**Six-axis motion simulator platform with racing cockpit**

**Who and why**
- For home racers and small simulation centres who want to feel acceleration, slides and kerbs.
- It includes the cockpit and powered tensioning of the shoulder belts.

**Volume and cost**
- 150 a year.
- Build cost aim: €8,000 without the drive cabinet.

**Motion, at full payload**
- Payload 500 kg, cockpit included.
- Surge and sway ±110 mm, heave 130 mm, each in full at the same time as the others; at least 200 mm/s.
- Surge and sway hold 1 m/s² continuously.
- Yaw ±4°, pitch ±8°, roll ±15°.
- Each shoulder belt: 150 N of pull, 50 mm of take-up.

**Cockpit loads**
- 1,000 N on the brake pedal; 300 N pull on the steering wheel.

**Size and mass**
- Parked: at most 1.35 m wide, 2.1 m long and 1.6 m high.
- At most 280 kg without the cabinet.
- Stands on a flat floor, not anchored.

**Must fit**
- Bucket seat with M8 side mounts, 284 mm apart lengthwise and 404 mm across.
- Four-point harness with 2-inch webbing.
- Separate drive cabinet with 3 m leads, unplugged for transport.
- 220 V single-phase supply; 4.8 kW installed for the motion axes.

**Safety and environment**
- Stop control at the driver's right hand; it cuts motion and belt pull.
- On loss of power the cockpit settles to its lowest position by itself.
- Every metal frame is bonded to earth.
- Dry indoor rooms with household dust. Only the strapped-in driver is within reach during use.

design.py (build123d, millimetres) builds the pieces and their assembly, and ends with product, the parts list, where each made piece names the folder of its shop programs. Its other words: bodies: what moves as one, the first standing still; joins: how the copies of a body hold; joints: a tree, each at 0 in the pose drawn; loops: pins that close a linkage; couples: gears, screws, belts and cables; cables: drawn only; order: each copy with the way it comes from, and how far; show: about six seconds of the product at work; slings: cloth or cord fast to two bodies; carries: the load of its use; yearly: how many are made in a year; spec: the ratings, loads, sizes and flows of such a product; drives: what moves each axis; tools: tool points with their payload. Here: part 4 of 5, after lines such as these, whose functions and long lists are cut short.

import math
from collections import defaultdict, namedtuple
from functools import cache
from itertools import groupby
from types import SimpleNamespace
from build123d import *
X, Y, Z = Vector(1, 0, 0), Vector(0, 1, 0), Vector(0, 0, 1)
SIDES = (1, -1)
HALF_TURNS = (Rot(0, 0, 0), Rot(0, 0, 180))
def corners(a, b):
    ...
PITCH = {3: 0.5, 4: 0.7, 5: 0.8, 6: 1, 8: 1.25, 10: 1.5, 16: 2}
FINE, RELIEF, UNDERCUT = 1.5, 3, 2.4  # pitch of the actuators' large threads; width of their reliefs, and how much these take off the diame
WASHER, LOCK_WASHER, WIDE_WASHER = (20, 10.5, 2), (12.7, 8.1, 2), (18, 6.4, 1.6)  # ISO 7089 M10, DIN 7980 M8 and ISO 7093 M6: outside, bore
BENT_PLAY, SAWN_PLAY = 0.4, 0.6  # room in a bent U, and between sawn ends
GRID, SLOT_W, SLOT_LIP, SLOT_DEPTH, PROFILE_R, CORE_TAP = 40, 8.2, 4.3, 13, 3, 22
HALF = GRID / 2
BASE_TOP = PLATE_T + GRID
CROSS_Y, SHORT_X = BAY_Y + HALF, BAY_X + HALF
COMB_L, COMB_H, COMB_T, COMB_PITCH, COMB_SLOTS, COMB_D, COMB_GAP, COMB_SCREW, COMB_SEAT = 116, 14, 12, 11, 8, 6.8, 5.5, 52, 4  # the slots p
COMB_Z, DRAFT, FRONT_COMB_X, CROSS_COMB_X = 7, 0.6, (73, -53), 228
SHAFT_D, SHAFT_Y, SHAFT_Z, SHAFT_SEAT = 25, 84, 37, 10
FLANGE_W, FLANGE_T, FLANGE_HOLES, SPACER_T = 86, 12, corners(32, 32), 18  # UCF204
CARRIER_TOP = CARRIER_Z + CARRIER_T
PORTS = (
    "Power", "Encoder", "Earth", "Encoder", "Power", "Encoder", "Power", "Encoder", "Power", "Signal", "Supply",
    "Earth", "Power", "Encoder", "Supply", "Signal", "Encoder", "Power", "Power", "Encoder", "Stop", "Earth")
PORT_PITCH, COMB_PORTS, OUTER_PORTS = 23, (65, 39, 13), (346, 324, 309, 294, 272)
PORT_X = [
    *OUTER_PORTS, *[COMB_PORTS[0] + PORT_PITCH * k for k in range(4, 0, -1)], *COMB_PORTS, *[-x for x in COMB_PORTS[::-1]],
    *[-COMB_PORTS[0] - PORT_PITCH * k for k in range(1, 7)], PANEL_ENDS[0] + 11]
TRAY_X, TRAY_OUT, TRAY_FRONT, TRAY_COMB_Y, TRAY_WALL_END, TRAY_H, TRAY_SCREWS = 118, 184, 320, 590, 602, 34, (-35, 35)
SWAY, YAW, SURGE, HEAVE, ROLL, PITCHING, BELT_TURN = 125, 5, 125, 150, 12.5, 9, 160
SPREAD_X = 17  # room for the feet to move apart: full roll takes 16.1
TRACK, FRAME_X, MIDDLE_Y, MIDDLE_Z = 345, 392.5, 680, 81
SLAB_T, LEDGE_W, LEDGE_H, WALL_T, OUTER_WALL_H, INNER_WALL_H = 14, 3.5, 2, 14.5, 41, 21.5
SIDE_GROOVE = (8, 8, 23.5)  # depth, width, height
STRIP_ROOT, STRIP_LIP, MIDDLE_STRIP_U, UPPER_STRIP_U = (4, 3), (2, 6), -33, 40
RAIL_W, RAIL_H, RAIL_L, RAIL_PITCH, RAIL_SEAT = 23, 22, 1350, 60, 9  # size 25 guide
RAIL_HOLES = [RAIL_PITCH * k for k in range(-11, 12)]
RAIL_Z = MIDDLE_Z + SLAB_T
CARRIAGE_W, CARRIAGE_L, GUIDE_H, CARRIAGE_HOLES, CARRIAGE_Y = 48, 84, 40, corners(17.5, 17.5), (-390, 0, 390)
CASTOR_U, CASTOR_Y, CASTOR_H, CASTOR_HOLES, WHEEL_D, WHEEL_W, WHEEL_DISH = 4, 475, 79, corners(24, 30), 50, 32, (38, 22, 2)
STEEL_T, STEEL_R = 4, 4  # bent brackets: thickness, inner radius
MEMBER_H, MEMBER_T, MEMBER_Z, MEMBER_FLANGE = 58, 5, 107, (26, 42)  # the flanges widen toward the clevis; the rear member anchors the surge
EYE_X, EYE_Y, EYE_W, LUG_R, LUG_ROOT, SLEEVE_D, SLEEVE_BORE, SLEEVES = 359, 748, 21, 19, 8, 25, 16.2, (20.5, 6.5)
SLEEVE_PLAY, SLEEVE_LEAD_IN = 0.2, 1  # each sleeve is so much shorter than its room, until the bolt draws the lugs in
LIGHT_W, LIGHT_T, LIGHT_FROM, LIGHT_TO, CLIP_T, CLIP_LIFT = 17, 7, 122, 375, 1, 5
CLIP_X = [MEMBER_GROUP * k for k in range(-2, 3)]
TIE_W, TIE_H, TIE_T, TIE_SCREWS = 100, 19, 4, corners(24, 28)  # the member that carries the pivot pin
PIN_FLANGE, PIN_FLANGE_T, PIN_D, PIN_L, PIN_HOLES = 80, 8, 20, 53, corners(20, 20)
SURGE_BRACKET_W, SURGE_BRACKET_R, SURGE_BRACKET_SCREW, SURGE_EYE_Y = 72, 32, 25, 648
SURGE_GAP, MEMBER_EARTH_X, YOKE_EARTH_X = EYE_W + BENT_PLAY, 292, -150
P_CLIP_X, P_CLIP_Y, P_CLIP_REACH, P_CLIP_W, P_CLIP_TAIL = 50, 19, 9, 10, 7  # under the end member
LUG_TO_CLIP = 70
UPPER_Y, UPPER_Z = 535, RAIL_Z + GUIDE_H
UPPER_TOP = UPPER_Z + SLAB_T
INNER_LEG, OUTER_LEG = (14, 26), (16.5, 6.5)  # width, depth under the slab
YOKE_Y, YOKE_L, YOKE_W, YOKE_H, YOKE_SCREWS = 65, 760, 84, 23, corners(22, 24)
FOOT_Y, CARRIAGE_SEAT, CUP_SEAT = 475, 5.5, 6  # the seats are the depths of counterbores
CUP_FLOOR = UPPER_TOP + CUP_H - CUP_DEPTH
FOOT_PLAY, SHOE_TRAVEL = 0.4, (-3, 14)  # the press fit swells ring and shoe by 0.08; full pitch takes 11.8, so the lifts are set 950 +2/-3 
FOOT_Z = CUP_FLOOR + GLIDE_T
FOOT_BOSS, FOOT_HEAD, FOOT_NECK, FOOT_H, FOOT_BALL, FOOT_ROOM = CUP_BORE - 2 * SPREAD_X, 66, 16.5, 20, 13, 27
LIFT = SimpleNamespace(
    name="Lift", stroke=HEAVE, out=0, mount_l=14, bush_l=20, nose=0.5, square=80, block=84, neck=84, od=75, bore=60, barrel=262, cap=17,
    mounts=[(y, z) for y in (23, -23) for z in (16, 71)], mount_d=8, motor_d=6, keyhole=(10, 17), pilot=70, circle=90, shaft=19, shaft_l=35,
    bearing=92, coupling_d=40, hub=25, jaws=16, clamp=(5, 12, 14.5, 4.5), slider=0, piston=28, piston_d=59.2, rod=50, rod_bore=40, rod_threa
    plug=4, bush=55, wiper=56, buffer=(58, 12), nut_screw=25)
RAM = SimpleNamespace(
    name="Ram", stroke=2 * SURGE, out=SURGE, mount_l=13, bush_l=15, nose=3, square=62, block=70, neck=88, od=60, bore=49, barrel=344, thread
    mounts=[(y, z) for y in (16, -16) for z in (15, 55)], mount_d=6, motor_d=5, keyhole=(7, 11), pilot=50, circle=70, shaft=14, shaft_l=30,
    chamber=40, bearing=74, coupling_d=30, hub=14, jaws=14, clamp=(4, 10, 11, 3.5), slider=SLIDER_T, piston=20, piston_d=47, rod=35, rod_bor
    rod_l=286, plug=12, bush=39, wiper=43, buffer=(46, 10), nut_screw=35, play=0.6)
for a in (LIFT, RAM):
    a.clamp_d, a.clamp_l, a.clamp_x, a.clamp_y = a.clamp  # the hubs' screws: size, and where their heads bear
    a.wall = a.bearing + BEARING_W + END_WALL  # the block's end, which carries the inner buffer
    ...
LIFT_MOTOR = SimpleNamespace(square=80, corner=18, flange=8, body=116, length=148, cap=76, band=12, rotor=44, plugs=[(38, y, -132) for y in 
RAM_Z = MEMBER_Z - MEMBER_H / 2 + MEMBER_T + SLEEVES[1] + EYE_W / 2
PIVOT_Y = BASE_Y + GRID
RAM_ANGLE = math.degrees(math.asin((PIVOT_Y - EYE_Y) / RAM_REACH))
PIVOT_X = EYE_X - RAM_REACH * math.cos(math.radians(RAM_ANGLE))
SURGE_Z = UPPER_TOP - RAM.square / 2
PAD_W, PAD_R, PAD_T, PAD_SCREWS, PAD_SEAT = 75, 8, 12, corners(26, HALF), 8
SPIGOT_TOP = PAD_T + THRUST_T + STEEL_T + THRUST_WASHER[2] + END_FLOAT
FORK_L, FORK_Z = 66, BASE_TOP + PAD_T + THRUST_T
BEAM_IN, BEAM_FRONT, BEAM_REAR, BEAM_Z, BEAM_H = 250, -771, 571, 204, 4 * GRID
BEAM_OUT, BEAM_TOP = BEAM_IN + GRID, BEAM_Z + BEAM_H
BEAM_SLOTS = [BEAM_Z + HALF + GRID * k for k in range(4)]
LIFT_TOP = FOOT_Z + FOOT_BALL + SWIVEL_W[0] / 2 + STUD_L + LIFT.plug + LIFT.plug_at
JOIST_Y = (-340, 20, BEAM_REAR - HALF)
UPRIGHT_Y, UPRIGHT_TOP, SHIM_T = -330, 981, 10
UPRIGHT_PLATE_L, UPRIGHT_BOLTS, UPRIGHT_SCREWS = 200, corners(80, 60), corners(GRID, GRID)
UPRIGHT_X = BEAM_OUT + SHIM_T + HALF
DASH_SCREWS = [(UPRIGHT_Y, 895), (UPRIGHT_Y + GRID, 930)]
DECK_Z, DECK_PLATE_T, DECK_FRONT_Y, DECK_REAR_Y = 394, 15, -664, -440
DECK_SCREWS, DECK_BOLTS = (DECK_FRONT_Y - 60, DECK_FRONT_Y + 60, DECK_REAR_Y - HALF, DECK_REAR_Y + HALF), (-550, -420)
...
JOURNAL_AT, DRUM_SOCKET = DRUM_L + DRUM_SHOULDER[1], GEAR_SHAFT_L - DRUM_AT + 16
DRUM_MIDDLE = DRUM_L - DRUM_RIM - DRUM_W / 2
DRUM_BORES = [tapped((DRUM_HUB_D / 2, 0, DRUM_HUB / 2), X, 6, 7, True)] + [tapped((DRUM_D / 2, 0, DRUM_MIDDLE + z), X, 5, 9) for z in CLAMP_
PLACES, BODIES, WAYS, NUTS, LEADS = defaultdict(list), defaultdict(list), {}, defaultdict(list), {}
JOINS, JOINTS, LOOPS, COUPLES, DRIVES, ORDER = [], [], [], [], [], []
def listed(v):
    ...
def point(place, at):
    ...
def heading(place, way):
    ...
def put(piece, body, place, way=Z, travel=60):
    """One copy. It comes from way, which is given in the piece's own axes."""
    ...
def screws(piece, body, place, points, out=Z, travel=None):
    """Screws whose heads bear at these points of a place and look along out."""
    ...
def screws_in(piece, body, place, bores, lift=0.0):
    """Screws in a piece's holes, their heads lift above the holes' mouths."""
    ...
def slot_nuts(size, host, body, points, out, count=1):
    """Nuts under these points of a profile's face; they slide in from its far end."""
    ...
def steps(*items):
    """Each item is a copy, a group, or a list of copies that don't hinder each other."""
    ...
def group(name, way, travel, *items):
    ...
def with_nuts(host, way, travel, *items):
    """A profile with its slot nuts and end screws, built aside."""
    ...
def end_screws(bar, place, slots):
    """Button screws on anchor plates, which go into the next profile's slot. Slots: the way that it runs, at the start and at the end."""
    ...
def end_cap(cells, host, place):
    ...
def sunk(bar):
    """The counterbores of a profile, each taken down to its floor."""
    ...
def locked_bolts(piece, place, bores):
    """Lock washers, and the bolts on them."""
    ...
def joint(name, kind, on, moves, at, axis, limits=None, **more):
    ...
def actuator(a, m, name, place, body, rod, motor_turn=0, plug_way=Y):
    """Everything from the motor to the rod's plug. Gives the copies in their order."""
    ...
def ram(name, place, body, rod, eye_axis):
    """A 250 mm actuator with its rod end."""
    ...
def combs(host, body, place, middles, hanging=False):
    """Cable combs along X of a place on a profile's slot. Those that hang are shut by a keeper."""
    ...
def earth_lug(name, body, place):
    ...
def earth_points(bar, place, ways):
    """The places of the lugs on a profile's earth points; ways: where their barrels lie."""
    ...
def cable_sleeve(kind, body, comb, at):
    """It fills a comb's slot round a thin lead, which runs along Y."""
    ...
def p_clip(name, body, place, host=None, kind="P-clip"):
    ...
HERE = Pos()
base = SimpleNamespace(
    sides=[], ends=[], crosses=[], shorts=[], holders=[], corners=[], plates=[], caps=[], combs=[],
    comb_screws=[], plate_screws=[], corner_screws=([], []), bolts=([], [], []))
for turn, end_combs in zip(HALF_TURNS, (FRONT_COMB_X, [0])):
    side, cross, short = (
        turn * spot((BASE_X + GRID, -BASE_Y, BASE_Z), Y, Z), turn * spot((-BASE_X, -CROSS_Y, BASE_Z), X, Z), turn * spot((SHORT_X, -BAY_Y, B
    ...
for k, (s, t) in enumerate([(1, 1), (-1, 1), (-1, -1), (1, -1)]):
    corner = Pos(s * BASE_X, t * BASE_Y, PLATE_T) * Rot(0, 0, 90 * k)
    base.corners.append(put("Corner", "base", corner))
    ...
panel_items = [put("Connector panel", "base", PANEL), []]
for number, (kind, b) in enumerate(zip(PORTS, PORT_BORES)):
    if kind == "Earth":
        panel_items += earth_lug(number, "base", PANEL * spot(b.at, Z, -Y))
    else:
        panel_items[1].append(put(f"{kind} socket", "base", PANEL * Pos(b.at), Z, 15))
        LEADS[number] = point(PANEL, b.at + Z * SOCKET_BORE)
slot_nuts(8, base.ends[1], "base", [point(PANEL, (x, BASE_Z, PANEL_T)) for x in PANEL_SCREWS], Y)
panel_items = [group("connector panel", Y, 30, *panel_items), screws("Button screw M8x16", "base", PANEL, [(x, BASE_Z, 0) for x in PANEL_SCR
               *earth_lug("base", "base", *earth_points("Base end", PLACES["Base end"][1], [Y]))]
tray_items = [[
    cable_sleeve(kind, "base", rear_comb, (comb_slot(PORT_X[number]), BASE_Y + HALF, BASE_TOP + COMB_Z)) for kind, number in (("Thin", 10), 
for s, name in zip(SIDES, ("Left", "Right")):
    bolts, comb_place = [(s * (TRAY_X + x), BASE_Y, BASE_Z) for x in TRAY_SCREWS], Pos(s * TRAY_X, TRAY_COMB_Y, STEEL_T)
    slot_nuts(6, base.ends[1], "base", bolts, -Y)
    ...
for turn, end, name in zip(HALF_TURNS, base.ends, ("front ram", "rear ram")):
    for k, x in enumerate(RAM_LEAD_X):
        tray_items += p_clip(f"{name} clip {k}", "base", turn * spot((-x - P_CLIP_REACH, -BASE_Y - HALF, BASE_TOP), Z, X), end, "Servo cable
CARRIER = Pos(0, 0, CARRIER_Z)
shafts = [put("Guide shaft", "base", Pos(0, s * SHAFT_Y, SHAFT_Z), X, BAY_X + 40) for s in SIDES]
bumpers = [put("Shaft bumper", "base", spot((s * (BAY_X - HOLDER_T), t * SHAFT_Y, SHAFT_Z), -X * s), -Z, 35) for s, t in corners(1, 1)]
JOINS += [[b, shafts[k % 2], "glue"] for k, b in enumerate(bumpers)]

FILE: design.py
flange = [
    put("Flange bearing", "carrier", Pos(0, 0, CARRIER_TOP + SPACER_T), Z, 10),
    put("Flange bearing ring", "middle frame", Pos(0, 0, CARRIER_TOP + SPACER_T), Z, 10)]
cross_slide = group(
    "cross slide", Z, 70, put("Bearing plate", "carrier", CARRIER), [put("Bushing block", "carrier", Pos(0, s * SHAFT_Y, CARRIER_TOP), Z, 10) for s in SIDES],
    screws_in("Countersunk screw M8x20", "carrier", CARRIER, CARRIER_BORES[:8]), put("Bearing spacer", "carrier", Pos(0, 0, CARRIER_TOP)), flange,
    [put("Washer M10", "carrier", Pos(x, y, CARRIER_TOP + SPACER_T + FLANGE_T), Z, 5) for x, y in FLANGE_HOLES],
    screws("Cap screw M10x40", "carrier", Pos(0, 0, CARRIER_TOP + SPACER_T + FLANGE_T), [(x, y, WASHER[2]) for x, y in FLANGE_HOLES]), shafts, bumpers)
shaft_screws = screws(
    "Cap screw M6x25", "base", Pos(0, 0, SHAFT_Z + SHAFT_D / 2 - SHAFT_SEAT), [(x, y, 0) for x, y in corners(SHAFT_BOLT_X, SHAFT_Y)], travel=40)
pivot_set_screw = put("Set screw M6x6", "middle frame", Pos(0, 0, CARRIER_TOP + SPACER_T) * spot((PIN_D / 2 - 0.01 + 6, 0, PIVOT_SET_SCREW.at.Z), X), Z, 8)
joint("sway", "slide", "base", "carrier", (0, SHAFT_Y, SHAFT_Z), X, [-SWAY, SWAY])
joint("yaw", "hinge", "carrier", "middle frame", (0, 0, CARRIER_TOP + SPACER_T + 15), Z, [-YAW, YAW])

# Crosswise actuators. They go on the bare base, where all their screws can be reached; the frames follow, and are turned onto the eyes
sway_items, eye_items = [], []
for turn, end, name, other in zip(HALF_TURNS, base.ends, ("front ram", "rear ram"), ("rear ram", "front ram")):
    pad, swivel, body, rod = (
        turn * Pos(PIVOT_X, -PIVOT_Y, BASE_TOP), turn * Pos(PIVOT_X, -PIVOT_Y, FORK_Z) * Rot(0, 0, RAM_ANGLE), f"{name} cylinder", f"{name} rod")
    slot_nuts(8, end, "base", [point(pad, (x, y, 0)) for x, y in PAD_SCREWS], Z)
    fork, bush = put("Swivel fork", body, swivel), put("Thrust bush", body, swivel, -Z, 10)
    JOINS.append([bush, fork, "press"])
    built = ram(name, swivel * spot((-RAM.block / 2, 0, RAM_Z - FORK_Z), X, -Y), body, rod, Y)
    eye = turn * Pos(EYE_X, -EYE_Y, MEMBER_Z - MEMBER_H / 2)
    sway_items += [
        put("Swivel pad", "base", pad, Z, 5), screws("Cap screw M8x16", "base", pad, [(x, y, PAD_T - PAD_SEAT) for x, y in PAD_SCREWS], travel=28),
        group(f"{name} fork", Z, 20, fork, bush), put("Thrust washer", body, swivel * Pos(0, 0, STEEL_T), Z, 10),
        put("Swivel cap", "base", pad * Pos(0, 0, SPIGOT_TOP), Z, 10), screws_in("Countersunk screw M8x20", "base", pad * Pos(0, 0, SPIGOT_TOP), [SWIVEL_CAP_BORE]),
        group(name, Z, 80, *built.items),
        [
            n for s in SIDES
            for n in screws("Cap screw M6x12", body, swivel, [(x, s * ((RAM.square + BENT_PLAY) / 2 + STEEL_T), z) for x, z in FORK_SCREWS], Y * s)]]
    eye_items += [
        [
            put("Short sleeve", "middle frame", eye * Pos(0, 0, MEMBER_T + SLEEVE_PLAY), -Y, 40),
            put("Long sleeve", "middle frame", eye * Pos(0, 0, MEMBER_H - MEMBER_T - SLEEVES[0]), -Y, 40)],
        screws("Clevis bolt M16x75", "middle frame", eye, [(0, 0, MEMBER_H)]), put("Nut M16", "middle frame", eye * Rot(180, 0, 0), Z, 20)]
    joint(f"{name} swivel", "hinge", "base", body, swivel.position, Z, [-8, 8])
    joint(name, "slide", body, rod, point(swivel, (RAM.cap_at - RAM.block / 2, 0, RAM_Z - FORK_Z)), heading(swivel, X), [-SWAY, SWAY], after={other: 0})
    LOOPS.append({"type": "ball", "between": [rod, "middle frame"], "at": listed(point(turn, (EYE_X, -EYE_Y, RAM_Z))), "axis": [0, 0, 1]})

# Upper frame with the surge actuator
UPPER = [turn * spot((TRACK, 0, UPPER_Z), -Y, X) for turn in HALF_TURNS]
FEET = {"front left": (TRACK, -FOOT_Y), "front right": (-TRACK, -FOOT_Y), "rear left": (TRACK, FOOT_Y), "rear right": (-TRACK, FOOT_Y)}

YOKE, END_BARS = Pos(0, YOKE_Y, UPPER_TOP), [turn * Pos(0, -UPPER_Y, UPPER_TOP) for turn in HALF_TURNS]
upper_profiles = [put("Upper profile", "upper frame", p, -Y, 10) for p in UPPER]
upper_strips = [put("Upper dust strip", "upper frame", p * Pos(UPPER_STRIP_U, -OUTER_LEG[1]) * Rot(0, 0, 180), Y, 10) for p in UPPER]
cups = [put("Guide cup" if name == "rear left" else "Cup", "upper frame", Pos(x, y, UPPER_TOP), Z, 10) for name, (x, y) in FEET.items()]
JOINS += [[a, b, "glue"] for a, b in zip(upper_strips, upper_profiles)]
# The profiles fit either side, so four of the yoke's holes stay free in each
thread_caps = [put("Thread cap", "upper frame", Pos(x, y - YOKE_Y, UPPER_TOP), Z, 8) for x, y in YOKE_END_SCREWS]
JOINS += [[cap, upper_profiles[x < 0], "press"] for cap, (x, _) in zip(thread_caps, YOKE_END_SCREWS)]
surge = ram("surge", spot((0, YOKE_Y - RAM.block / 2, SURGE_Z), Y, Z), "upper frame", "middle frame", X)
upper_frame = group(
    "upper frame", -Y, 2 * MIDDLE_Y, put("Surge yoke", "upper frame", YOKE), upper_profiles, group("surge actuator", -Z, 30, *surge.items),
    screws("Cap screw M6x16", "upper frame", YOKE, [(x, y, STEEL_T) for x, y in YOKE_END_SCREWS]),
    screws("Cap screw M6x12", "upper frame", YOKE, [(x, y, STEEL_T) for x, y in YOKE_BLOCK_SCREWS]),
    *earth_lug("yoke", "upper frame", YOKE * Pos(YOKE_BORES[0].at)), *p_clip("yoke clip", "upper frame", YOKE * spot(YOKE_BORES[1].at, Z, Y)), upper_strips,
    thread_caps, [put("Carriage", "upper frame", Pos(s * TRACK, y, RAIL_Z), -Z, 30) for s in SIDES for y in CARRIAGE_Y],
    [n for p in UPPER for n in screws("Cap screw M6x16", "upper frame", p, [(u, SLAB_T - CARRIAGE_SEAT, y) for u, y in UPPER_CARRIAGE_SCREWS], Y, 25)],
    [put(piece, "upper frame", p, Z, 60) for piece, p in zip(("Front end bar", "Rear end bar"), END_BARS)],
    [
        n for p in END_BARS
        for n in screws_in("Cap screw M6x25", "upper frame", p, END_BAR_BORES[:6]) + screws_in("Cap screw M6x16", "upper frame", p, END_BAR_BORES[6:])],
    cups, [n for p in UPPER for n in screws("Cap screw M6x16", "upper frame", p, [(u, CUP_SEAT, y) for u, y in UPPER_CUP_SCREWS], -Y, 25)])
joint("surge", "slide", "middle frame", "upper frame", (TRACK, 0, RAIL_Z + RAIL_H / 2), Y, [-SURGE, SURGE])

# Middle frame
MIDDLE = [turn * spot((TRACK, 0, MIDDLE_Z), -Y, X) for turn in HALF_TURNS]
MEMBERS, TIE, SURGE_BRACKET = [turn * Pos(0, -MIDDLE_Y, MEMBER_Z) for turn in HALF_TURNS], Pos(0, 0, MIDDLE_Z), Pos(0, MIDDLE_Y, SURGE_Z)
middle_profiles = [put("Middle profile", "middle frame", p, Y, 10) for p in MIDDLE]
middle_strips = [put("Middle dust strip", "middle frame", p * Pos(MIDDLE_STRIP_U, INNER_WALL_H), Y, 10) for p in MIDDLE]
JOINS += [[a, b, "glue"] for a, b in zip(middle_strips, middle_profiles)]
castors, castor_screws, members, member_screws = [], [], [], []
for (name, (x, y)), plate in zip(FEET.items(), (base.plates[k] for k in (3, 2, 0, 1))):
    castor = Pos(math.copysign(TRACK + CASTOR_U, x), math.copysign(CASTOR_Y, y), MIDDLE_Z)
    castors += [put("Castor fork", "middle frame", castor, -Z, 10), put("Castor wheel", f"{name} wheel", castor * spot((0, 0, -AXLE_DROP), Y, X), -Y, 10)]
    WAYS[castors[-1]] = WAYS[castors[-2]]
    castor_screws += screws("Button screw M8x16", "middle frame", castor, [(u, v, -STEEL_T) for u, v in CASTOR_HOLES], -Z)
    joint(f"{name} wheel", "hinge", "middle frame", f"{name} wheel", point(castor, (0, 0, -AXLE_DROP)), Y)
    COUPLES.append({"follows": f"{name} wheel", "drive": "sway", "friction": True, "between": [castors[-1], plate]})
for name, member in zip(("front", "rear"), MEMBERS):
    member_screws.append([
        n for x, z in MEMBER_SCREWS
        for n in screws("Cap screw M6x20" if z < 0 and abs(x) < TRACK else "Cap screw M6x25", "middle frame", member, [(x, -MEMBER_T, z)], -Y)])
    clips = [put("Light clip", "middle frame", member * spot((x, -MEMBER_T, 0), -Y, X), Z, 25) for x in CLIP_X]
    strips = [put("Light strip", "middle frame", member * spot((s * (LIGHT_FROM + LIGHT_TO) / 2, -MEMBER_T - CLIP_LIFT, 0), -Y, X), X * s, 280) for s in SIDES]
    JOINS += [[strips[x < 0], clip, "clamp"] for x, clip in zip(CLIP_X, clips) if x]
    channel_copy = put("End member", "middle frame", member)
    lugs = [put("Clevis lug", "middle frame", member * Pos(EYE_X, MIDDLE_Y - EYE_Y, z), -Y, 10) for z in (-MEMBER_H / 2, MEMBER_H / 2 - MEMBER_T)]
    JOINS += [[lug, channel_copy, "weld"] for lug in lugs]  # MIG butt welds, made with a spacer bolted between the lugs and ground flush
    clip_screws = screws("Cap screw M3x5", "middle frame", member, [(x, -MEMBER_T - CLIP_T, 0) for x in CLIP_X], -Y, 25)
    members.append(group(f"{name} member", heading(member, -Y), 20, channel_copy, lugs, clips, clip_screws, strips))
SURGE_EYE = Pos(0, SURGE_EYE_Y, SURGE_Z)
sliding_frames = group(
    "sliding frames", Z, 80, put("Pivot member", "middle frame", TIE), put("Pivot pin", "middle frame", TIE * Pos(0, 0, -TIE_T), -Z, 20),
    screws_in("Countersunk screw M8x20", "middle frame", TIE, TIE_BORES),
    [put("Nut M8", "middle frame", TIE * spot((x, y, -TIE_T - PIN_FLANGE_T), -Z), Z, 12) for x, y in PIN_HOLES], middle_profiles,
    screws("Cap screw M6x16", "middle frame", TIE, [(x, y, -TIE_T) for x, y in TIE_SCREWS_AT], -Z), castors, castor_screws,
    [put("Rail", "middle frame", Pos(s * TRACK, 0, RAIL_Z), Z, 30) for s in SIDES],
    screws("Cap screw M6x25", "middle frame", Pos(0, 0, RAIL_Z + RAIL_H - RAIL_SEAT), [(s * TRACK, y, 0) for s in SIDES for y in RAIL_HOLES[::2]], travel=36),
    middle_strips, members[1], member_screws[1], *earth_lug("middle frame", "middle frame", MEMBERS[1] * spot(MEMBER_EARTH.at, Y, -Z)),
    *[item for b in P_CLIP_BORES for item in p_clip("member clip", "middle frame", MEMBERS[1] * spot(b.at, -Z, Y))],
    put("Surge bracket", "middle frame", SURGE_BRACKET, -Y, 10),
    screws("Cap screw M8x20", "middle frame", SURGE_BRACKET, [(s * SURGE_BRACKET_SCREW, -STEEL_T, 0) for s in SIDES], -Y),
    [put("Nut M8", "middle frame", SURGE_BRACKET * spot((s * SURGE_BRACKET_SCREW, MEMBER_T, 0), Y, X), Z, 12) for s in SIDES], upper_frame, members[0],
    member_screws[0], screws("Hex bolt M16x50", "middle frame", SURGE_EYE, [(0, 0, SURGE_GAP / 2 + STEEL_T)]),
    put("Nut M16", "middle frame", SURGE_EYE * spot((0, 0, -SURGE_GAP / 2 - STEEL_T), -Z), Z, 20))

# Cockpit frame
BEAMS = {f"{name} side beam": spot((s * (BEAM_IN + HALF), BEAM_FRONT, BEAM_Z + BEAM_H / 2), Y, -X) for s, name in zip(SIDES, ("Left", "Right"))}
beams = [put(piece, "cockpit", place) for piece, place in BEAMS.items()]
beam_caps = [
    end_cap(4, beam, spot((s * (BEAM_IN + HALF), y, BEAM_Z + BEAM_H / 2), out, X)) for s, beam in zip(SIDES, beams)
    for y, out in ((BEAM_FRONT, -Y), (BEAM_REAR, Y))]
JOISTS = [spot((-BEAM_IN, y, BEAM_TOP - GRID), X, Y) for y in JOIST_Y]
joists = [put(piece, "cockpit", p) for piece, p in zip(("Joist", "Joist", "Rear joist"), JOISTS)]
joist_combs = [
    combs(joists[k], "cockpit", spot((0, JOIST_Y[k], TOWER_FOOT), -Z, X), middles, True) for k, middles in ((1, [0]), (2, (LOOP_COMB_X, -LOOP_COMB_X)))]
cable_sleeves = [
    cable_sleeve(kind, "cockpit", joist_combs[1][0][s < 0], (s * (LOOP_COMB_X + COMB_X[1 + rank]), JOIST_Y[2], LANE_Z))
    for s in SIDES for kind, rank in THIN_LEADS[s]]
beam_lugs = [item for piece, place in BEAMS.items() for item in earth_lug(piece, "cockpit", *earth_points(piece, place, [-Y]))]
JOIST_LUGS = zip(("cockpit", "to Left side beam", "to Right side beam", "joist"), earth_points("Joist", JOISTS[1], (X, X, -X, -X)))
joist_lugs = [*[item for name, place in JOIST_LUGS for item in earth_lug(name, "cockpit", place)],
              *p_clip("joist clip", "cockpit", spot((YOKE_EARTH_X + GRID - LUG_TO_CLIP, JOIST_Y[1] - HALF, BEAM_SLOTS[2]), -Y, Z), joists[1])]

# Pedal deck
DECK_X = BEAM_IN - DECK_PLATE_T
deck_items = [put("Front deck", "cockpit", spot((-DECK_X, DECK_FRONT_Y, DECK_Z), X, Z))]
deck_bolts = []
for s, beam in zip(SIDES, beams):
    plate = spot((s * BEAM_IN, DECK_FRONT_Y, DECK_Z), -X * s, -Y * s)
    deck_items += [put("Right deck plate" if s < 0 else "Left deck plate", "cockpit", plate, -Z, 10)]
    deck_items += [put("Rear deck", "cockpit", spot((-DECK_X, DECK_REAR_Y, DECK_Z), X, Z), X)] if s > 0 else []
    deck_items += [screws_in("Black countersunk screw M8x30", "cockpit", plate, deck_plate_bores(-s)[:4])]
    deck_bolts += screws("Button screw M8x25", "cockpit", HERE, [(s * DECK_X, y, BEAM_SLOTS[3]) for y in DECK_BOLTS], -X * s)
    slot_nuts(8, beam, "cockpit", [(s * BEAM_IN, y, BEAM_SLOTS[3]) for y in DECK_BOLTS], -X * s)
deck = group("pedal deck", Z, 60, *deck_items)

# Uprights and steering plate
uprights, upright_groups, upright_bolts = [], [], []
for s, beam in zip(SIDES, beams):
    uprights.append(put("Upright", "cockpit", Pos(s * UPRIGHT_X, UPRIGHT_Y, BEAM_Z)))
    plate = spot((s * BEAM_OUT, UPRIGHT_Y, BEAM_Z + BEAM_H / 2), X * s, Y)
    slot_nuts(8, uprights[-1], "cockpit", [point(plate, (x, y, SHIM_T)) for x, y in UPRIGHT_SCREWS] + [(s * DASH_X, y, z) for y, z in DASH_SCREWS], -X * s)
    slot_nuts(8, beam, "cockpit", [point(plate, (x, y, 0)) for x, y in UPRIGHT_BOLTS], X * s)
    upright_groups.append(with_nuts(
        uprights[-1], X * s, 20, put("Upright plate", "cockpit", plate, -Z, 10),
        screws_in("Countersunk screw M8x20", "cockpit", plate, UPRIGHT_PLATE_BORES[:4])))
    upright_bolts += screws("Button screw M8x20", "cockpit", plate, [(x, y, SHIM_T) for x, y in UPRIGHT_BOLTS])
dash = [put("Steering plate", "cockpit", DASH_PLACE, Z, 160), screws_in("Black countersunk screw M8x20", "cockpit", DASH_PLACE, DASH_BORES)]

# Side arm and shifter
ARM, POST, SHIFTER = spot((-UPRIGHT_X, ARM_START, ARM_Z), Y, -X), spot((-UPRIGHT_X, POST_Y, POST_FOOT), Z, Y), Pos(SHIFTER_X, SHIFTER_Y, SHIFTER_PIVOT)
SHIFTER_MOUNT = spot((-UPRIGHT_X - HALF, SHIFTER_Y, ARM_Z), -X, -Y)
arm = put("Side arm", "cockpit", ARM)
slot_nuts(8, arm, "cockpit", [point(SHIFTER_MOUNT, (x, -HALF, 0)) for x in SHIFTER_SCREWS], -X)
slot_nuts(8, beams[1], "cockpit", [(-BEAM_OUT, POST_Y, z) for z in BEAM_SLOTS[2:]], -X)
shifter = [put("Shifter", "cockpit", SHIFTER), put("Shift lever", "shift lever", SHIFTER)]
arm_post, STOP = put("Arm post", "cockpit", POST), Pos(-UPRIGHT_X, ARM_END + SHIM_T, STOP_Z)
STOP_KNOB_AT = STOP * Pos(0, STOP_Y, STOP_BOX[2])
slot_nuts(8, arm_post, "cockpit", [point(STOP, (0, -SHIM_T, z)) for z in STOP_BOLTS], Y)
stop_button = [put("Stop button box", "cockpit", STOP, Z, 20), put("Stop button", "stop button", STOP_KNOB_AT, Z, 20)]
joint("stop", "slide", "cockpit", "stop button", STOP_KNOB_AT.position, -Z, [0, STOP_TRAVEL], holds_by=stop_button)
# The arm is screwed to its upright on the bench, since the front lift later stands before the key holes
upright_groups[1] = group("right upright", -X, 20, upright_groups[1], with_nuts(
    arm, Z, UPRIGHT_TOP - ARM_Z + 50, end_screws("Side arm", ARM, (Z, Z)), with_nuts(arm_post, Y, 50, end_screws("Arm post", POST, (Y, Y))),
    end_cap(2, arm, ARM * Pos(0, 0, BARS["Side arm"].length))))
arm_items = [
    put("Post shim", "cockpit", spot((-BEAM_OUT, POST_Y, BEAM_TOP - GRID), -X, -Y), X, 50), *locked_bolts("Cap screw M8x50", POST, sunk("Arm post")),
    group(
        "shifter", -X, 20, shifter, put("Shifter plate", "cockpit", SHIFTER_MOUNT, -Z, 10),
        screws_in("Countersunk screw M6x20", "cockpit", SHIFTER_MOUNT, SHIFTER_PLATE_BORES[:2])),
    screws("Button screw M8x20", "cockpit", SHIFTER_MOUNT, [(x, -HALF, SHIM_T) for x in SHIFTER_SCREWS]),
    put("Post shim", "cockpit", STOP * spot((0, -SHIM_T, GRID - STOP_LEG), Y, X), Z, 10),
    group("stop", Y, 20, put("Stop bracket", "cockpit", STOP), stop_button, screws_in("Cap screw M4x10", "cockpit", STOP, STOP_BORES, STEEL_T)),
    screws("Button screw M8x25", "cockpit", STOP, [(0, STEEL_T, z) for z in STOP_BOLTS], Y)]
joint("shift", "hinge", "cockpit", "shift lever", SHIFTER.position, X, [-SHIFTER_THROW, SHIFTER_THROW], holds_by=shifter)

# Seat
seat_items = []
for s in SIDES:
    rail_place, bracket = (
        spot((s * SEAT_RAIL_X, SEAT_RAIL_FRONT, BEAM_TOP + HALF), Y, -X), Pos(s * SEAT_RAIL_X, SEAT_BRACKET_Y, SEAT_RAIL_TOP) * HALF_TURNS[s < 0])
    rail = put("Seat rail", "cockpit", rail_place)
    slot_nuts(8, rail, "cockpit", [point(bracket, (0, t * SEAT_FOOT_BOLT, 0)) for t in SIDES], Z)
    seat_items += [
        with_nuts(rail, Z, 20, end_cap(1, rail, rail_place * spot((0, 0, 0), -Z, X)), end_screws("Seat rail", rail_place, (Z, Z))),
        *locked_bolts("Cap screw M8x40", rail_place, sunk("Seat rail")), put("Seat bracket", "cockpit", bracket, Z, 10),
        screws("Button screw M8x16", "cockpit", bracket, [(0, t * SEAT_FOOT_BOLT, STEEL_T) for t in SIDES])]
    for joist, y in zip(joists[1:], JOIST_Y[1:]):
        slot_nuts(8, joist, "cockpit", [(s * SEAT_RAIL_X, y, BEAM_TOP)], Z)
bucket = [put(piece, "cockpit", HERE, Z, 120) for piece in ("Seat", "Seat cushion", "Back cushion", "Left shoulder pad", "Right shoulder pad")]
seat_items += [bucket, screws_in("Cap screw M8x16", "cockpit", HERE, SEAT_BORES, STEEL_T)]
buckle = put("Harness buckle", "cockpit", BACK * Pos(0, 0, BUCKLE_Z), -Y, 20)
adjusters = [put("Strap adjuster", "cockpit", BACK * Pos(s * ADJUSTER_X, 0, ADJUSTER_Z), -Y, 20) for s in SIDES]
harness = [put("Left shoulder strap", "cockpit", HERE), put("Right shoulder strap", "cockpit", HERE), put("Lap belt", "cockpit", LAP_PLANE.location)]
WAYS.update(dict.fromkeys(harness, ("threaded", 0)))
JOINS += [[belt, bucket[0], "linked"] for belt in harness]

# Tower and belt tensioner
CASE, TOWER_BAR = Pos(0, CASE_Y, TOWER_FOOT), spot((HALF - SEAT_RAIL_X, TOWER_Y, TOWER_BAR_Z), X, Y)
tower_arms, posts, post_caps, winders, straps, clamp_bars, anchors, rollers = ([] for _ in range(8))
for s, name in zip(SIDES, ("left", "right")):
    arm_place, roller = spot((s * SEAT_RAIL_X, BEAM_REAR, BEAM_TOP - GRID), Y, -X), roller_place(s)
    tower_arm = put("Tower arm", "cockpit", arm_place)
    slot_nuts(8, tower_arm, "cockpit", [(s * SEAT_RAIL_X, y, BEAM_TOP) for y in ARM_BOLT_Y], Z)
    tower_arms.append(with_nuts(tower_arm, X * s, 70, end_screws("Tower arm", arm_place, (X, Z))))
    post = put("Tower post", "cockpit", Pos(s * SEAT_RAIL_X, TOWER_Y, TOWER_FOOT))
    slot_nuts(8, post, "cockpit", [point(CASE, (s * SEAT_RAIL_X, 0, z)) for z in CASE_BOLTS], Y)
    posts.append(with_nuts(post, Z, 3 * GRID + 10))
    post_caps.append(end_cap(1, post, Pos(s * SEAT_RAIL_X, TOWER_Y, TOWER_TOP)))
    rollers.append(group(
        f"{name} roller", Z, 20, put("Roller axle", "cockpit", roller * spot((-ROLLER_SPAN / 2 - AXLE_BLOCK[0], 0, 0), X)),
        put("Belt roller", f"{name} roller", roller * spot((-ROLLER_L / 2, 0, 0), X), Z, ROLLER_SPAN + 20),
        [put("Axle block", "cockpit", roller * Pos(u, -AXLE_AT[0], -AXLE_AT[1]), X * t, 20) for t, u in zip(SIDES, BLOCK_AT)],
        [put("Set screw M5x10", "cockpit", roller * Pos(u, 0, AXLE_D / 2 + 10), Z, 20) for u in BLOCK_AT]))
    joint(f"{name} roller", "hinge", "cockpit", f"{name} roller", roller.position, heading(roller, X))
    mount, stay_place = (CASE * Pos(s * x, DRUM_Y, CASE_T) * HALF_TURNS[s < 0] for x in (MOUNT_X, STAY_X))
    gear = CASE * spot((s * (MOUNT_X + MOUNT_T), DRUM_Y, DRUM_Z), -X * s, Y)
    drum, motor = gear * Pos(0, 0, DRUM_AT), [put("Belt gearmotor", "cockpit", gear, -Z, 40), put("Belt gearmotor shaft", f"{name} drum", gear, -Z, 40)]
    winch, stay, journal = put("Belt drum", f"{name} drum", drum, Z, 30), put("Drum stay", "cockpit", stay_place), drum * Pos(0, 0, JOURNAL_AT)
    bearing = [put("Drum bearing outer", "cockpit", journal, -Z, 10), put("Drum bearing inner", f"{name} drum", journal, -Z, 10)]
    JOINS += [[bearing[0], stay, "press"], [bearing[1], winch, "press"]]
    winders += [
        group(
            f"{name} winder", Y, CASE_D, put("Gear mount", "cockpit", mount), motor,
            screws("Cap screw M5x12", "cockpit", gear, [(x, y, MOUNT_T) for x, y in GEAR_HOLES]), winch,
            put("Set screw M6x6", f"{name} drum", drum * spot((GEAR_SHAFT / 2 - 1 + 6, 0, DRUM_HUB / 2), X), Z, 10),
            group(f"{name} stay", -X * s, 50, stay, bearing)),
        [n for foot in (mount, stay_place) for n in screws("Button screw M5x8", "cockpit", foot, [(u, v, -CASE_T) for u, v in MOUNT_SCREWS], -Z)]]
    straps.append(put(f"{name.title()} tension strap", "cockpit", HERE))
    WAYS[straps[-1]] = ("threaded", 0)
    JOINS.append([straps[-1], harness[s < 0], "sew"])
    clamp_bars.append(put("Clamp bar", f"{name} drum", drum * spot((DRUM_D / 2 + STRAP_T, 0, DRUM_MIDDLE), X, Z), Z, 10))
    anchors += screws_in("Button screw M5x12", f"{name} drum", drum, DRUM_BORES[1:], STRAP_T + CLAMP_BAR[2])
    joint(f"{name} belt", "hinge", "cockpit", f"{name} drum", point(gear, (0, 0, 0)), X, [0, BELT_TURN])  # 58 mm of pull
    DRIVES.append({"joint": f"{name} belt", "by": motor, "rated": 4.5, "peak": 7, "speed": 360, "brake": False})  # 0.127 N m at 3000 rpm, 50:1, 73%
case = put("Tensioner case", "cockpit", CASE)
standoffs = [put("Standoff", "cockpit", CASE * Pos(x, BOARD_Y + y, 0), -Z, 12) for x, y in BOARD_HOLES]
lid, lid_nuts = put("Tensioner lid", "cockpit", CASE), [put("Clinch nut M5", "cockpit", CASE * spot(b.at - b.out * LID_T, -b.out), Z, 5) for b in LID_BORES]
JOINS += [[s, case, "press"] for s in standoffs] + [[nut, lid, "press"] for nut in lid_nuts]  # clinched before the coat, not after it
BOARD = CASE * Pos(0, BOARD_Y, STANDOFF_L)
gap_pads = [put("Gap pad", "cockpit", CASE * Pos(s * BRIDGE_X, BOARD_Y, CASE_T), Z, 10) for s in SIDES]
JOINS += [[pad, case, "glue"] for pad in gap_pads]
tower_items = [
    posts, with_nuts(put("Tower bar", "cockpit", TOWER_BAR), Z, 80, end_screws("Tower bar", TOWER_BAR, (Z, Z))), post_caps,
    rollers, [put("Wide washer M6", "cockpit", TOWER_BAR * spot(b.at, b.out), Z, 5) for b in BARS["Tower bar"].bores],
    screws_in("Cap screw M6x50", "cockpit", TOWER_BAR, BARS["Tower bar"].bores, WIDE_WASHER[2]),
    group("tensioner case", Y, 20, case, standoffs, [put("Cable gland", "cockpit", CASE * spot((x, 0, z), -Y), Z, 10) for x, z in GLANDS],
          [put("Gland nut", "cockpit", CASE * spot((x, CASE_T, z), Y), Z, 10) for x, z in GLANDS]),
    screws("Cap screw M8x14", "cockpit", CASE, [(s * SEAT_RAIL_X, CASE_T, z) for s in SIDES for z in CASE_BOLTS], Y),
    put("Brake resistor", "cockpit", CASE * RESISTOR_PLACE, Z, 10), screws_in("Cap screw M3x5", "cockpit", CASE, RESISTOR_BORES, RESISTOR_FEET[2]),
    gap_pads, put("Driver board", "cockpit", BOARD, Z, 30), screws("Cap screw M3x5", "cockpit", BOARD, [(x, y, BOARD_T) for x, y in BOARD_HOLES]), *winders,
    buckle, adjusters, *harness, *straps, clamp_bars, anchors, group("tensioner lid", Y, CASE_D + 10, lid, lid_nuts),
    [n for s in SIDES for n in screws("Button screw M5x8", "cockpit", CASE, [(s * CASE_X, y, z) for y, z in LID_SCREWS], X * s)]]

# Lift actuators. The first foot carries the cockpit in the chain of joints; the other three close loops
lift_items, beam_clips = [], []

for k, (name, (x, y)) in enumerate(FEET.items()):
    s, lift, rod = (1 if x > 0 else -1), f"{name} lift", f"{name} rod"
    bracket, place, ball = Pos(s * BEAM_OUT, y, BEAM_Z) * HALF_TURNS[s < 0], spot((x, y, LIFT_TOP), -Z, -Y * s), Pos(x, y, FOOT_Z + FOOT_BALL)
    slot_nuts(8, beams[s < 0], "cockpit", [(s * BEAM_OUT, y, z) for z in BEAM_SLOTS], X * s, 2)
    built = actuator(LIFT, LIFT_MOTOR, lift, place, "cockpit", rod, 90, Z)
    mouth = place * Pos(0, 0, LIFT.cap_at + LIFT.cap)
    rests, floor = f"{name} foot" if k else "upper frame", Pos(x, y, FOOT_Z)
    bearing = [put("Foot bearing race", rests, ball, Z, 20), put("Foot bearing ball", rod, ball, Z, 20)]
    foot = put("Foot", rests, floor)
    soles = [put("Glide plate", rests, floor, -Z, 10), *[put("Guide shoe" if k else "Centring ring", rests, floor, -Z, 25) for _ in range(s > 0)]]
    JOINS += [[bearing[1], built.plug, "press"], *[[fitted, foot, "press"] for fitted in (bearing[0], *soles)]]
    for t in SIDES:
        beam_clips += p_clip(
            f"{name} clip", "cockpit", spot((s * BEAM_IN, y + t * 2 * P_CLIP_REACH, BEAM_SLOTS[0]), -X * s, -Y * t), beams[s < 0], "Servo cable clip")
    holder, wiper_plate = put("Lift bracket", "cockpit", bracket), put("Wiper plate", "cockpit", mouth, Z, 10)
    JOINS.append([wiper_plate, holder, "weld"])  # MIG butt weld from below, ground flush
    lift_items += [
        group(f"{name} bracket", X * s, 10, holder, wiper_plate),
        screws("Cap screw M8x16", "cockpit", bracket, [(STEEL_T, t * HALF, z - BEAM_Z) for t in SIDES for z in BEAM_SLOTS], X),
        group(lift, X * s, 100, *built.items), screws_in("Button screw M6x12", "cockpit", mouth, WIPER_PLATE_BORES),
        [
            n for t in SIDES
            for n in screws("Cap screw M8x16", "cockpit", bracket, [(u, t * ((LIFT.square + BENT_PLAY) / 2 + STEEL_T), z) for u, z in BRACKET_SCREWS], Y * t)],
        group(f"{name} foot", -Z, 20, foot, bearing, *soles)]
    if s < 0:  # anywhere on its cup's floor: away from the left foot, and round it
        swing = round(math.degrees(SPREAD_X / (2 * TRACK)), 2)
        joint(
            f"{name} foot", "turn-slide", "upper frame", rests, (-x, y, CUP_FLOOR), -X, {"slide": [-SPREAD_X, SPREAD_X], "turn": [-swing, swing]},
            about=[0, 0, 1], lifts_off=True)
    elif k:
        joint(f"{name} foot", "slide", "upper frame", rests, (x, y, FOOT_Z + FOOT_NECK / 2), Y, list(SHOE_TRAVEL), lifts_off=True)
    else:
        JOINS.append([soles[0], cups[0], "rests"])
    guide, halfway = (x, y, LIFT_TOP - LIFT.cap_at), {f"{other} lift": HEAVE / 2 for other, (u, v) in FEET.items() if (u == x) != (v == y)}
    if k == 0:
        joint("pitch and roll", "ball", rests, rod, ball.position, Z, {"tilt": [-ROLL, ROLL], "lean": [-PITCHING, PITCHING], "turn": [-1, 1]})
        joint(lift, "slide", rod, "cockpit", guide, Z, [0, HEAVE], after=halfway)
    else:
        joint(lift, "slide", "cockpit", rod, guide, -Z, [0, HEAVE], after=halfway)
        LOOPS.append({"type": "ball", "between": [rests, rod], "at": listed(ball.position), "axis": [0, 0, 1]})

# Order of assembly. The whole machine shakes, so every screw, nut and fine thread goes in with medium thread-locker
floor_frame = group(
    "floor frame", Z, 20, with_nuts(base.crosses[0], -Y, 20), base.shorts, with_nuts(base.crosses[1], Y, 20), base.holders, *base.bolts[:2],
    [with_nuts(side, X * s, 20) for s, side in zip(SIDES, base.sides)], base.bolts[2], base.corners, base.corner_screws[0],
    [with_nuts(end, Z, 50) for end in base.ends], base.corner_screws[1], base.plates, base.plate_screws, base.caps, base.combs, base.comb_screws)
joist_groups = [
    with_nuts(joist, Y, BEAM_REAR - y + 30, *more, end_screws("Joist", place, (Y, Y)))
    for joist, y, place, more in zip(joists, JOIST_Y, JOISTS, ((), (*joist_combs[0], *joist_lugs), (tower_arms, *joist_combs[1], cable_sleeves)))]
cockpit = group(
    "cockpit", Z, 40, with_nuts(beams[0], Z, 20), *joist_groups, with_nuts(beams[1], -Y, BEAM_REAR - JOIST_Y[0] + 30), beam_caps, *beam_lugs, *beam_clips,
    deck, deck_bolts, *seat_items, *tower_items, *lift_items, upright_groups, upright_bolts, *arm_items, *dash,
    [end_cap(3, upright, Pos(s * UPRIGHT_X, UPRIGHT_Y, UPRIGHT_TOP)) for s, upright in zip(SIDES, uprights)])
ORDER += steps(floor_frame, cross_slide, shaft_screws, *panel_items, *tray_items, *sway_items, sliding_frames, pivot_set_screw, *eye_items, cockpit)
next(step for step in ORDER if step.get("put") == [sliding_frames])["turn"] = {"at": [0, 0, 0], "axis": [0, 0, 1], "angle": YAW}


# ---------------------------------------------------------------- cables

def run(body, d, *turns):
    """A stretch of cable that is tied to one body: straight between the turns, which are rounded to three diameters and a half."""
    turns = [Vector(p) for p in turns]
    ways = [(q - p).normalized() for p, q in zip(turns, turns[1:])]
    points = [(turns[0], ways[0])]
    for p, before, after in zip(turns[1:], ways, ways[1:]):
        tangent = 3.5 * d * math.tan(math.radians(before.get_angle(after)) / 2)
        points += [(p - before * tangent, before), (p + after * tangent, after)]
    return [via(body, *p) for p in [*points, (turns[-1], ways[-1])]]


def via(body, at, way):
    return [body, listed(at), listed(way)]


def cable(d, through):
    CABLES.append({"d": d, "finish": "green and yellow plastic" if d == EARTH_LEAD else "black rubber", "through": through})


def from_floor(d, lead, turns, number):
    """Fans out to its port and climbs over the base's rear end, through the comb if that stands in front of the port."""
    end, (foot, top) = LEADS[number], RAMP_Y
    combed = abs(end.X) < COMB_L / 2
    x, z = (comb_slot(end.X), BASE_TOP + COMB_Z) if combed else (end.X, end.Z)
    cable(d, [*lead, *run("base", d, *turns, (x, foot, turns[-1][2]), (x, top, z), (x, PIVOT_Y - 12, z)), via("base", end - Y * 8, Y), via("base", end, Y)])


def from_loop(d, lead, x, number):
    """The lower leg of a small loop, which lies on the floor between the trays."""
    from_floor(d, lead, [(x, FAN_Y - 30, FLOOR_Z), (x, FAN_Y, FLOOR_Z)], number)


def from_tray(d, lead, side, rank):
    """The lower leg of a large loop: along its tray, through the comb, and sideways behind the wall if its port lies beyond the ram's swivel."""
    x, number = side * (TRAY_X + COMB_X[1 + rank]), LOOP_PORTS[side][rank]
    if number < len(OUTER_PORTS):
        y = TRAY_COMB_Y + GRID + CABLE_PITCH * (number - 2)
        turns = [(x, y, TRAY_Z), (LEADS[number].X, y, TRAY_Z)]
    else:
        turns = [(x, TRAY_COMB_Y + GRID + 2 * CABLE_PITCH, TRAY_Z)]
    from_floor(d, lead, [(x, TRAY_FRONT + 2 * GRID, TRAY_Z), *turns], number)


def lane(side, rank, y):
    """A point of a cable's way beside the side beam: four lie abreast, and the rest in a second row below."""
    return side * (LANE_X - CABLE_PITCH * (rank % 4)), y, LANE_Z if rank < 4 else LOW_LANE_Z


def through_comb(d, turns, side, rank, lead=()):
    """Forward through a comb under the rear joist, and down in a loop that has slack for heave, surge and sway. Rank -1 is the innermost slot."""
    slot = side * (LOOP_COMB_X + COMB_X[1 + rank])
    tied = run("cockpit", d, *turns, (slot, U_TURN_Y - COMB_PITCH * rank, LANE_Z), (slot, BEAM_REAR - GRID, LANE_Z))
    from_tray(d, [*lead, *tied, via("upper frame", (slot - side * (LOOP_COMB_X - TRAY_X) / 2, LOOP_Y, (LANE_Z + TRAY_Z) / 2), -Z)], side, rank)


def along_lane(d, turns, side, rank, lead=()):
    """Rearward beside a side beam, and round in nested turns behind the rear joist."""
    through_comb(d, [*turns, lane(side, rank, U_TURN_Y - COMB_PITCH * rank)], side, rank, lead)


def under_beam(start, x, z=LANE_Z):
    return [start, (start.X, start.Y, UNDER_BEAM), (x, start.Y, UNDER_BEAM), (x, start.Y, z)]


def middle_comb(slot, side, rank):
    return [(slot, JOIST_Y[1] + GRID, LANE_Z), lane(side, rank, LANE_START)]


CABLES = []
for k, d in enumerate([SERVO_CABLE] * 2):
    for side, name, rank, slot in ((1, "left", k, COMB_X[-1 - k]), (-1, "right", 2 - k, COMB_X[1 - k])):
        clipped, start = LEADS[f"front {name} clip"].X, LEADS[f"rear {name} lift"][k]
        along_lane(d, [*under_beam(LEADS[f"front {name} lift"][k], clipped), (slot, JOIST_Y[1] - 2 * GRID, LANE_Z), *middle_comb(slot, side, rank)], side, rank)
        low = 4 + (start.Y < FOOT_Y)
        along_lane(d, [*under_beam(start, clipped, LOW_LANE_Z), lane(side, low, start.Y + GRID)], side, low)
    start, slot = LEADS["surge"][k], COMB_X[-3 - k]
    loop = [*run("upper frame", d, start, (slot + 64, start.Y, start.Z), (slot + 64, -170, start.Z)), via("upper frame", (slot + 32, -300, 215), (-1, 0, 2))]
    along_lane(d, [(slot, -170, LANE_Z), *middle_comb(slot, 1, 2 + k)], 1, 2 + k, loop)
    start, clip, y = LEADS["front ram"][k], LEADS[f"front ram clip {k}"], 2 * CABLE_PITCH * k - RAMP_Y[0]
    (x, rear), comb, z = (-u - CABLE_PITCH * k for u in FLOOR_X), COMB_X[5 - k] - CROSS_COMB_X, BASE_TOP + COMB_Z
    from_floor(d, run("front ram cylinder", d, start, (start.X, start.Y, clip.Z), (start.X, -PIVOT_Y - HALF, clip.Z)), [
        clip, (clip.X, -RAMP_Y[1], clip.Z), (clip.X, y, FLOOR_Z + 14), (-250, y, FLOOR_Z + 14), (x, y, FLOOR_Z), (x, -330, FLOOR_Z),
        (comb, -CROSS_Y - 50, z), (comb, CROSS_Y + 50 + CABLE_PITCH * k, z), (rear, TRAY_FRONT - 40 + CABLE_PITCH * k, FLOOR_Z), (rear, FAN_Y, FLOOR_Z)], 12 + k)
    start, clip, y = LEADS["rear ram"][k], LEADS[f"rear ram clip {k}"], RAMP_Y[0] - GRID - CABLE_PITCH * k
    x = RAM_LEAD_X[1] + CABLE_PITCH * (k - 1)  # wide enough to turn back to its port
    from_floor(d, run("rear ram cylinder", d, start, (start.X, start.Y, clip.Z), (start.X, PIVOT_Y + HALF, clip.Z)), [
        clip, (clip.X, RAMP_Y[1], clip.Z), (x, RAMP_Y[0], TRAY_Z), (x, y, TRAY_Z), (PORT_X[k], y, TRAY_Z)], k)

along_lane(THIN_CABLE, under_beam(point(STOP, (0, STOP_Y, 0)), *lane(-1, 6, 0)[::2]), -1, 6)
SHIFTER_LEAD, BEHIND_POST = Vector(SHIFTER_X, SHIFTER_Y, SHIFTER_PIVOT + SHIFTER_SIDE[0][1]), -UPRIGHT_X - HALF - 5
along_lane(THIN_CABLE, [SHIFTER_LEAD, SHIFTER_LEAD - Z * 35, *under_beam(Vector(BEHIND_POST, POST_Y, SHIFTER_LEAD.Z - 35), -LANE_X)], -1, 0)

LIGHT_Y, GROOVE = MIDDLE_Y + MEMBER_T + CLIP_LIFT + LIGHT_T / 2, (SIDE_GROOVE[0] / 2 - FRAME_X, MIDDLE_Z + SIDE_GROOVE[2])
round_the_end = [
    (-LIGHT_TO, LIGHT_Y, MEMBER_Z), (-FRAME_X - 8, LIGHT_Y, MEMBER_Z), (-FRAME_X - 8, MIDDLE_Y - 30, GROOVE[1]), (GROOVE[0], MIDDLE_Y - 70, GROOVE[1])]
cable(THIN_CABLE, run("middle frame", THIN_CABLE, *round_the_end, *[(x, -y, z) for x, y, z in round_the_end[::-1]]))
for s in SIDES:
    cable(THIN_CABLE, run("middle frame", THIN_CABLE, (-LIGHT_FROM, s * LIGHT_Y, MEMBER_Z), (LIGHT_FROM, s * LIGHT_Y, MEMBER_Z)))
CLIPPED, frame_lug = tuple(LEADS["member clip"])[1:], LEADS["middle frame"]
light_lead = [(LIGHT_TO, LIGHT_Y, MEMBER_Z), (FRAME_X + 8, LIGHT_Y, MEMBER_Z), (FRAME_X + 8, *CLIPPED), (2 * CABLE_PITCH, *CLIPPED)]
frame_earth = [frame_lug, frame_lug - Y * 26, (frame_lug.X + 50, frame_lug.Y - 26, CLIPPED[1]), (frame_lug.X + 120, *CLIPPED), (CABLE_PITCH, *CLIPPED)]
for d, turns, number in ((THIN_CABLE, light_lead, 10), (EARTH_LEAD, frame_earth, 11)):
    x, _, z = turns[-1]
    from_loop(d, [*run("middle frame", d, *turns, (x, FAN_Y - 100, z)), via("middle frame", (x, FAN_Y - 135, (z + FLOOR_Z) / 2), -Z)], x, number)

cockpit_lug, joist_lug, joist_clip, yoke_lug, yoke_clip, base_lug, panel_lug = (
    LEADS[name] for name in ("cockpit", "joist", "joist clip", "yoke", "yoke clip", "base", len(PORTS) - 1))
along_lane(EARTH_LEAD, [cockpit_lug, cockpit_lug + Y * GRID, (cockpit_lug.X, LANE_START, LOW_LANE_Z), lane(1, 6, LANE_START + 100)], 1, 6)
for piece in BEAMS:
    start, end = LEADS[f"to {piece}"], LEADS[piece]
    cable(EARTH_LEAD, run("cockpit", EARTH_LEAD, start, (start.X, end.Y, end.Z), end))
cable(EARTH_LEAD, [
    *run("upper frame", EARTH_LEAD, yoke_lug, yoke_lug + Z * 28, yoke_clip - X * 15, yoke_clip + X * 25, yoke_clip + (25, -40, 50), yoke_clip + (0, -90, 50)),
    via("cockpit", joist_clip + (30, -130, -60), Z),
    *run("cockpit", EARTH_LEAD, joist_clip + (-30, -40, 0), joist_clip - X * 30, joist_clip + X * 20, joist_lug - Y * 28, joist_lug)])
cable(EARTH_LEAD, [via("base", panel_lug, -Y), via("base", (panel_lug + base_lug) / 2 + (0, -9, 12), (-2, 0, 1)), via("base", base_lug, -Z)])

for (x, z), s in zip(GLANDS, (-1, 1)):
    inlet, gland, outlet = point(BOARD, (x, BOARD_INLET_Y, BOARD_T)), point(CASE, (x, 0, z)), point(BOARD, (s * BOARD_OUTLET_X, 0, BOARD_T))
    through_comb(SMALL_CABLE, [inlet, (x, inlet.Y, gland.Z), gland - Y * 50], s, -1)
    motor, top = point(CASE, (s * (MOUNT_X + MOUNT_T + GEAR_L - 7), DRUM_Y, DRUM_Z + 22)), TOWER_FOOT + CASE_H - 12
    cable(SMALL_CABLE, run("cockpit", SMALL_CABLE, outlet, (outlet.X, outlet.Y, top), (motor.X, motor.Y, top), motor))
    plug, pin = point(BOARD, (BOARD_BRAKE[0] + 2 * s, BOARD_BRAKE[1], BOARD_T)), point(CASE * RESISTOR_PLACE, (s * RESISTOR_PINS / 2, 0, RESISTOR[2] / 2))
    cable(BRAKE_LEAD, run("cockpit", BRAKE_LEAD, plug, (plug.X, plug.Y, pin.Z + 20), pin + Z * 20, pin))


def copies(piece, shape):
    return [place * shape for place in PLACES[piece]]


# ---------------------------------------------------------------- materials and bought parts

DARK, BLACK = "#48494b anodised", "#2b2c2e paint"
PROFILE, ANODISED, BRIGHT = ("aluminium 6063-T6", DARK), ("aluminium 6061-T6", DARK), ("aluminium 6061-T6", "aluminium")
POWDERED, STRUCTURAL, LAMINATE = ("mild steel S235", "#38393b paint"), ("structural steel S355", "#38393b paint"), ("phenolic laminate", "#7a4a22 plastic")
PLATED, CHROMED, ACETAL, RUBBER = (
    ("free-cutting steel 11SMnPb30", "zinc steel"), ("steel C45", "chrome"), ("acetal (POM)", "black plastic"), ("rubber NBR", "black rubber"))
MADE = {
    PROFILE: ["Base side", "Base end", "Base cross", "Base short", "Left side beam", "Right side beam", "Joist", "Rear joist", "Upright", "Front deck",
        "Rear deck", "Side arm", "Arm post", "Seat rail", "Tower arm", "Tower post", "Tower bar", "Middle profile", "Upper profile", "Lift barrel", "Ram barrel"],
    ANODISED: ["Corner", "Shaft holder", "Bearing spacer", "Foot", "Lift block", "Lift cap", "Ram block", "Ram cap",
        "Upright plate", "Shifter plate", "Post shim", "Right deck plate", "Left deck plate", "Axle block"],
    POWDERED: ["Running plate A", "Running plate B", "Connector panel", "Front end bar", "Rear end bar", "Tensioner case", "Tensioner lid", "Gear mount",
        "Drum stay", "Left cable tray", "Right cable tray", "End member", "Clevis lug"],
    ("steel C45", "blackened steel"): ["Swivel pad"],
    ("hardened shaft steel", "steel"): ["Guide shaft"],
    RUBBER: ["Shaft bumper", "Middle dust strip", "Upper dust strip", "Lift buffer", "Ram buffer", "Inner buffer"],
    STRUCTURAL: ["Bearing plate", "Swivel fork", "Pivot member", "Surge bracket", "Surge yoke", "Lift bracket", "Wiper plate", "Seat bracket", "Stop bracket"],
    ("PA6", "black plastic"): ["Cable comb"],
    PLATED: ["Swivel cap", "Pivot pin", "Long sleeve", "Short sleeve", "Lift plug", "Ram plug", "Bearing retainer"],
    ("phosphor bronze", "bronze"): ["Thrust bush"],
    ("aluminium 6061-T6", "#6a6a6c anodised"): ["Cup", "Guide cup"],
    ACETAL: ["Glide plate", "Centring ring", "Guide shoe", "Belt roller"],
    LAMINATE: ["Lift key", "Ram slider"],
    BRIGHT: ["Lift piston", "Ram piston", "Belt drum"],
    CHROMED: ["Lift rod", "Ram rod"],
    ("aluminium 5052-H32", DARK): ["Steering plate"],
    ("stainless steel 303", "stainless steel"): ["Roller axle"],
    ("mild steel S235", "zinc steel"): ["Clamp bar", "Comb keeper"],
    ("FR4", "green plastic"): ["Driver board"],
}


def threads(bores=(), turned=None):
    """The threads of a list of holes and of a turned piece."""
    out = [
        {"male": False, "d": b.tap, "pitch": PITCH.get(b.tap, b.tap - b.d), "from": listed(b.at), "to": listed(b.at - b.out * b.thread)}
        for b in bores if b.tap]
    for male, spans in ((True, turned.male), (False, turned.female)) if turned else ():
        out += [axial_thread(male, d, FINE, z0, z1) for d, z0, z1 in spans]
    return out


def axial_thread(male, d, pitch, z0, z1):
    return {"male": male, "d": d, "pitch": pitch, "from": [0, 0, z0], "to": [0, 0, z1]}


def bought(name, material="steel", finish=None, grams=None, found=None, **more):
    return {
        "bought": name, "material": material, "finish": finish or material,
        **({"grams": grams} if grams else {}), **({"threads": found} if found else {}), **more}


def slot_nut(size, count=1):
    return bought(f"T-slot nut, slot 8, {count} x M{size}", finish="zinc steel", found=threads([tapped((x, 0, -1.5), Z, size, 9, True) for x in cores(count)]))


PIECES = {
    name: {"folder": name.lower().replace(" ", "_"), "material": material, "finish": finish} for (material, finish), names in MADE.items() for name in names}
PIECES["Bearing retainer"]["threads"] = threads(turned=RETAINER)
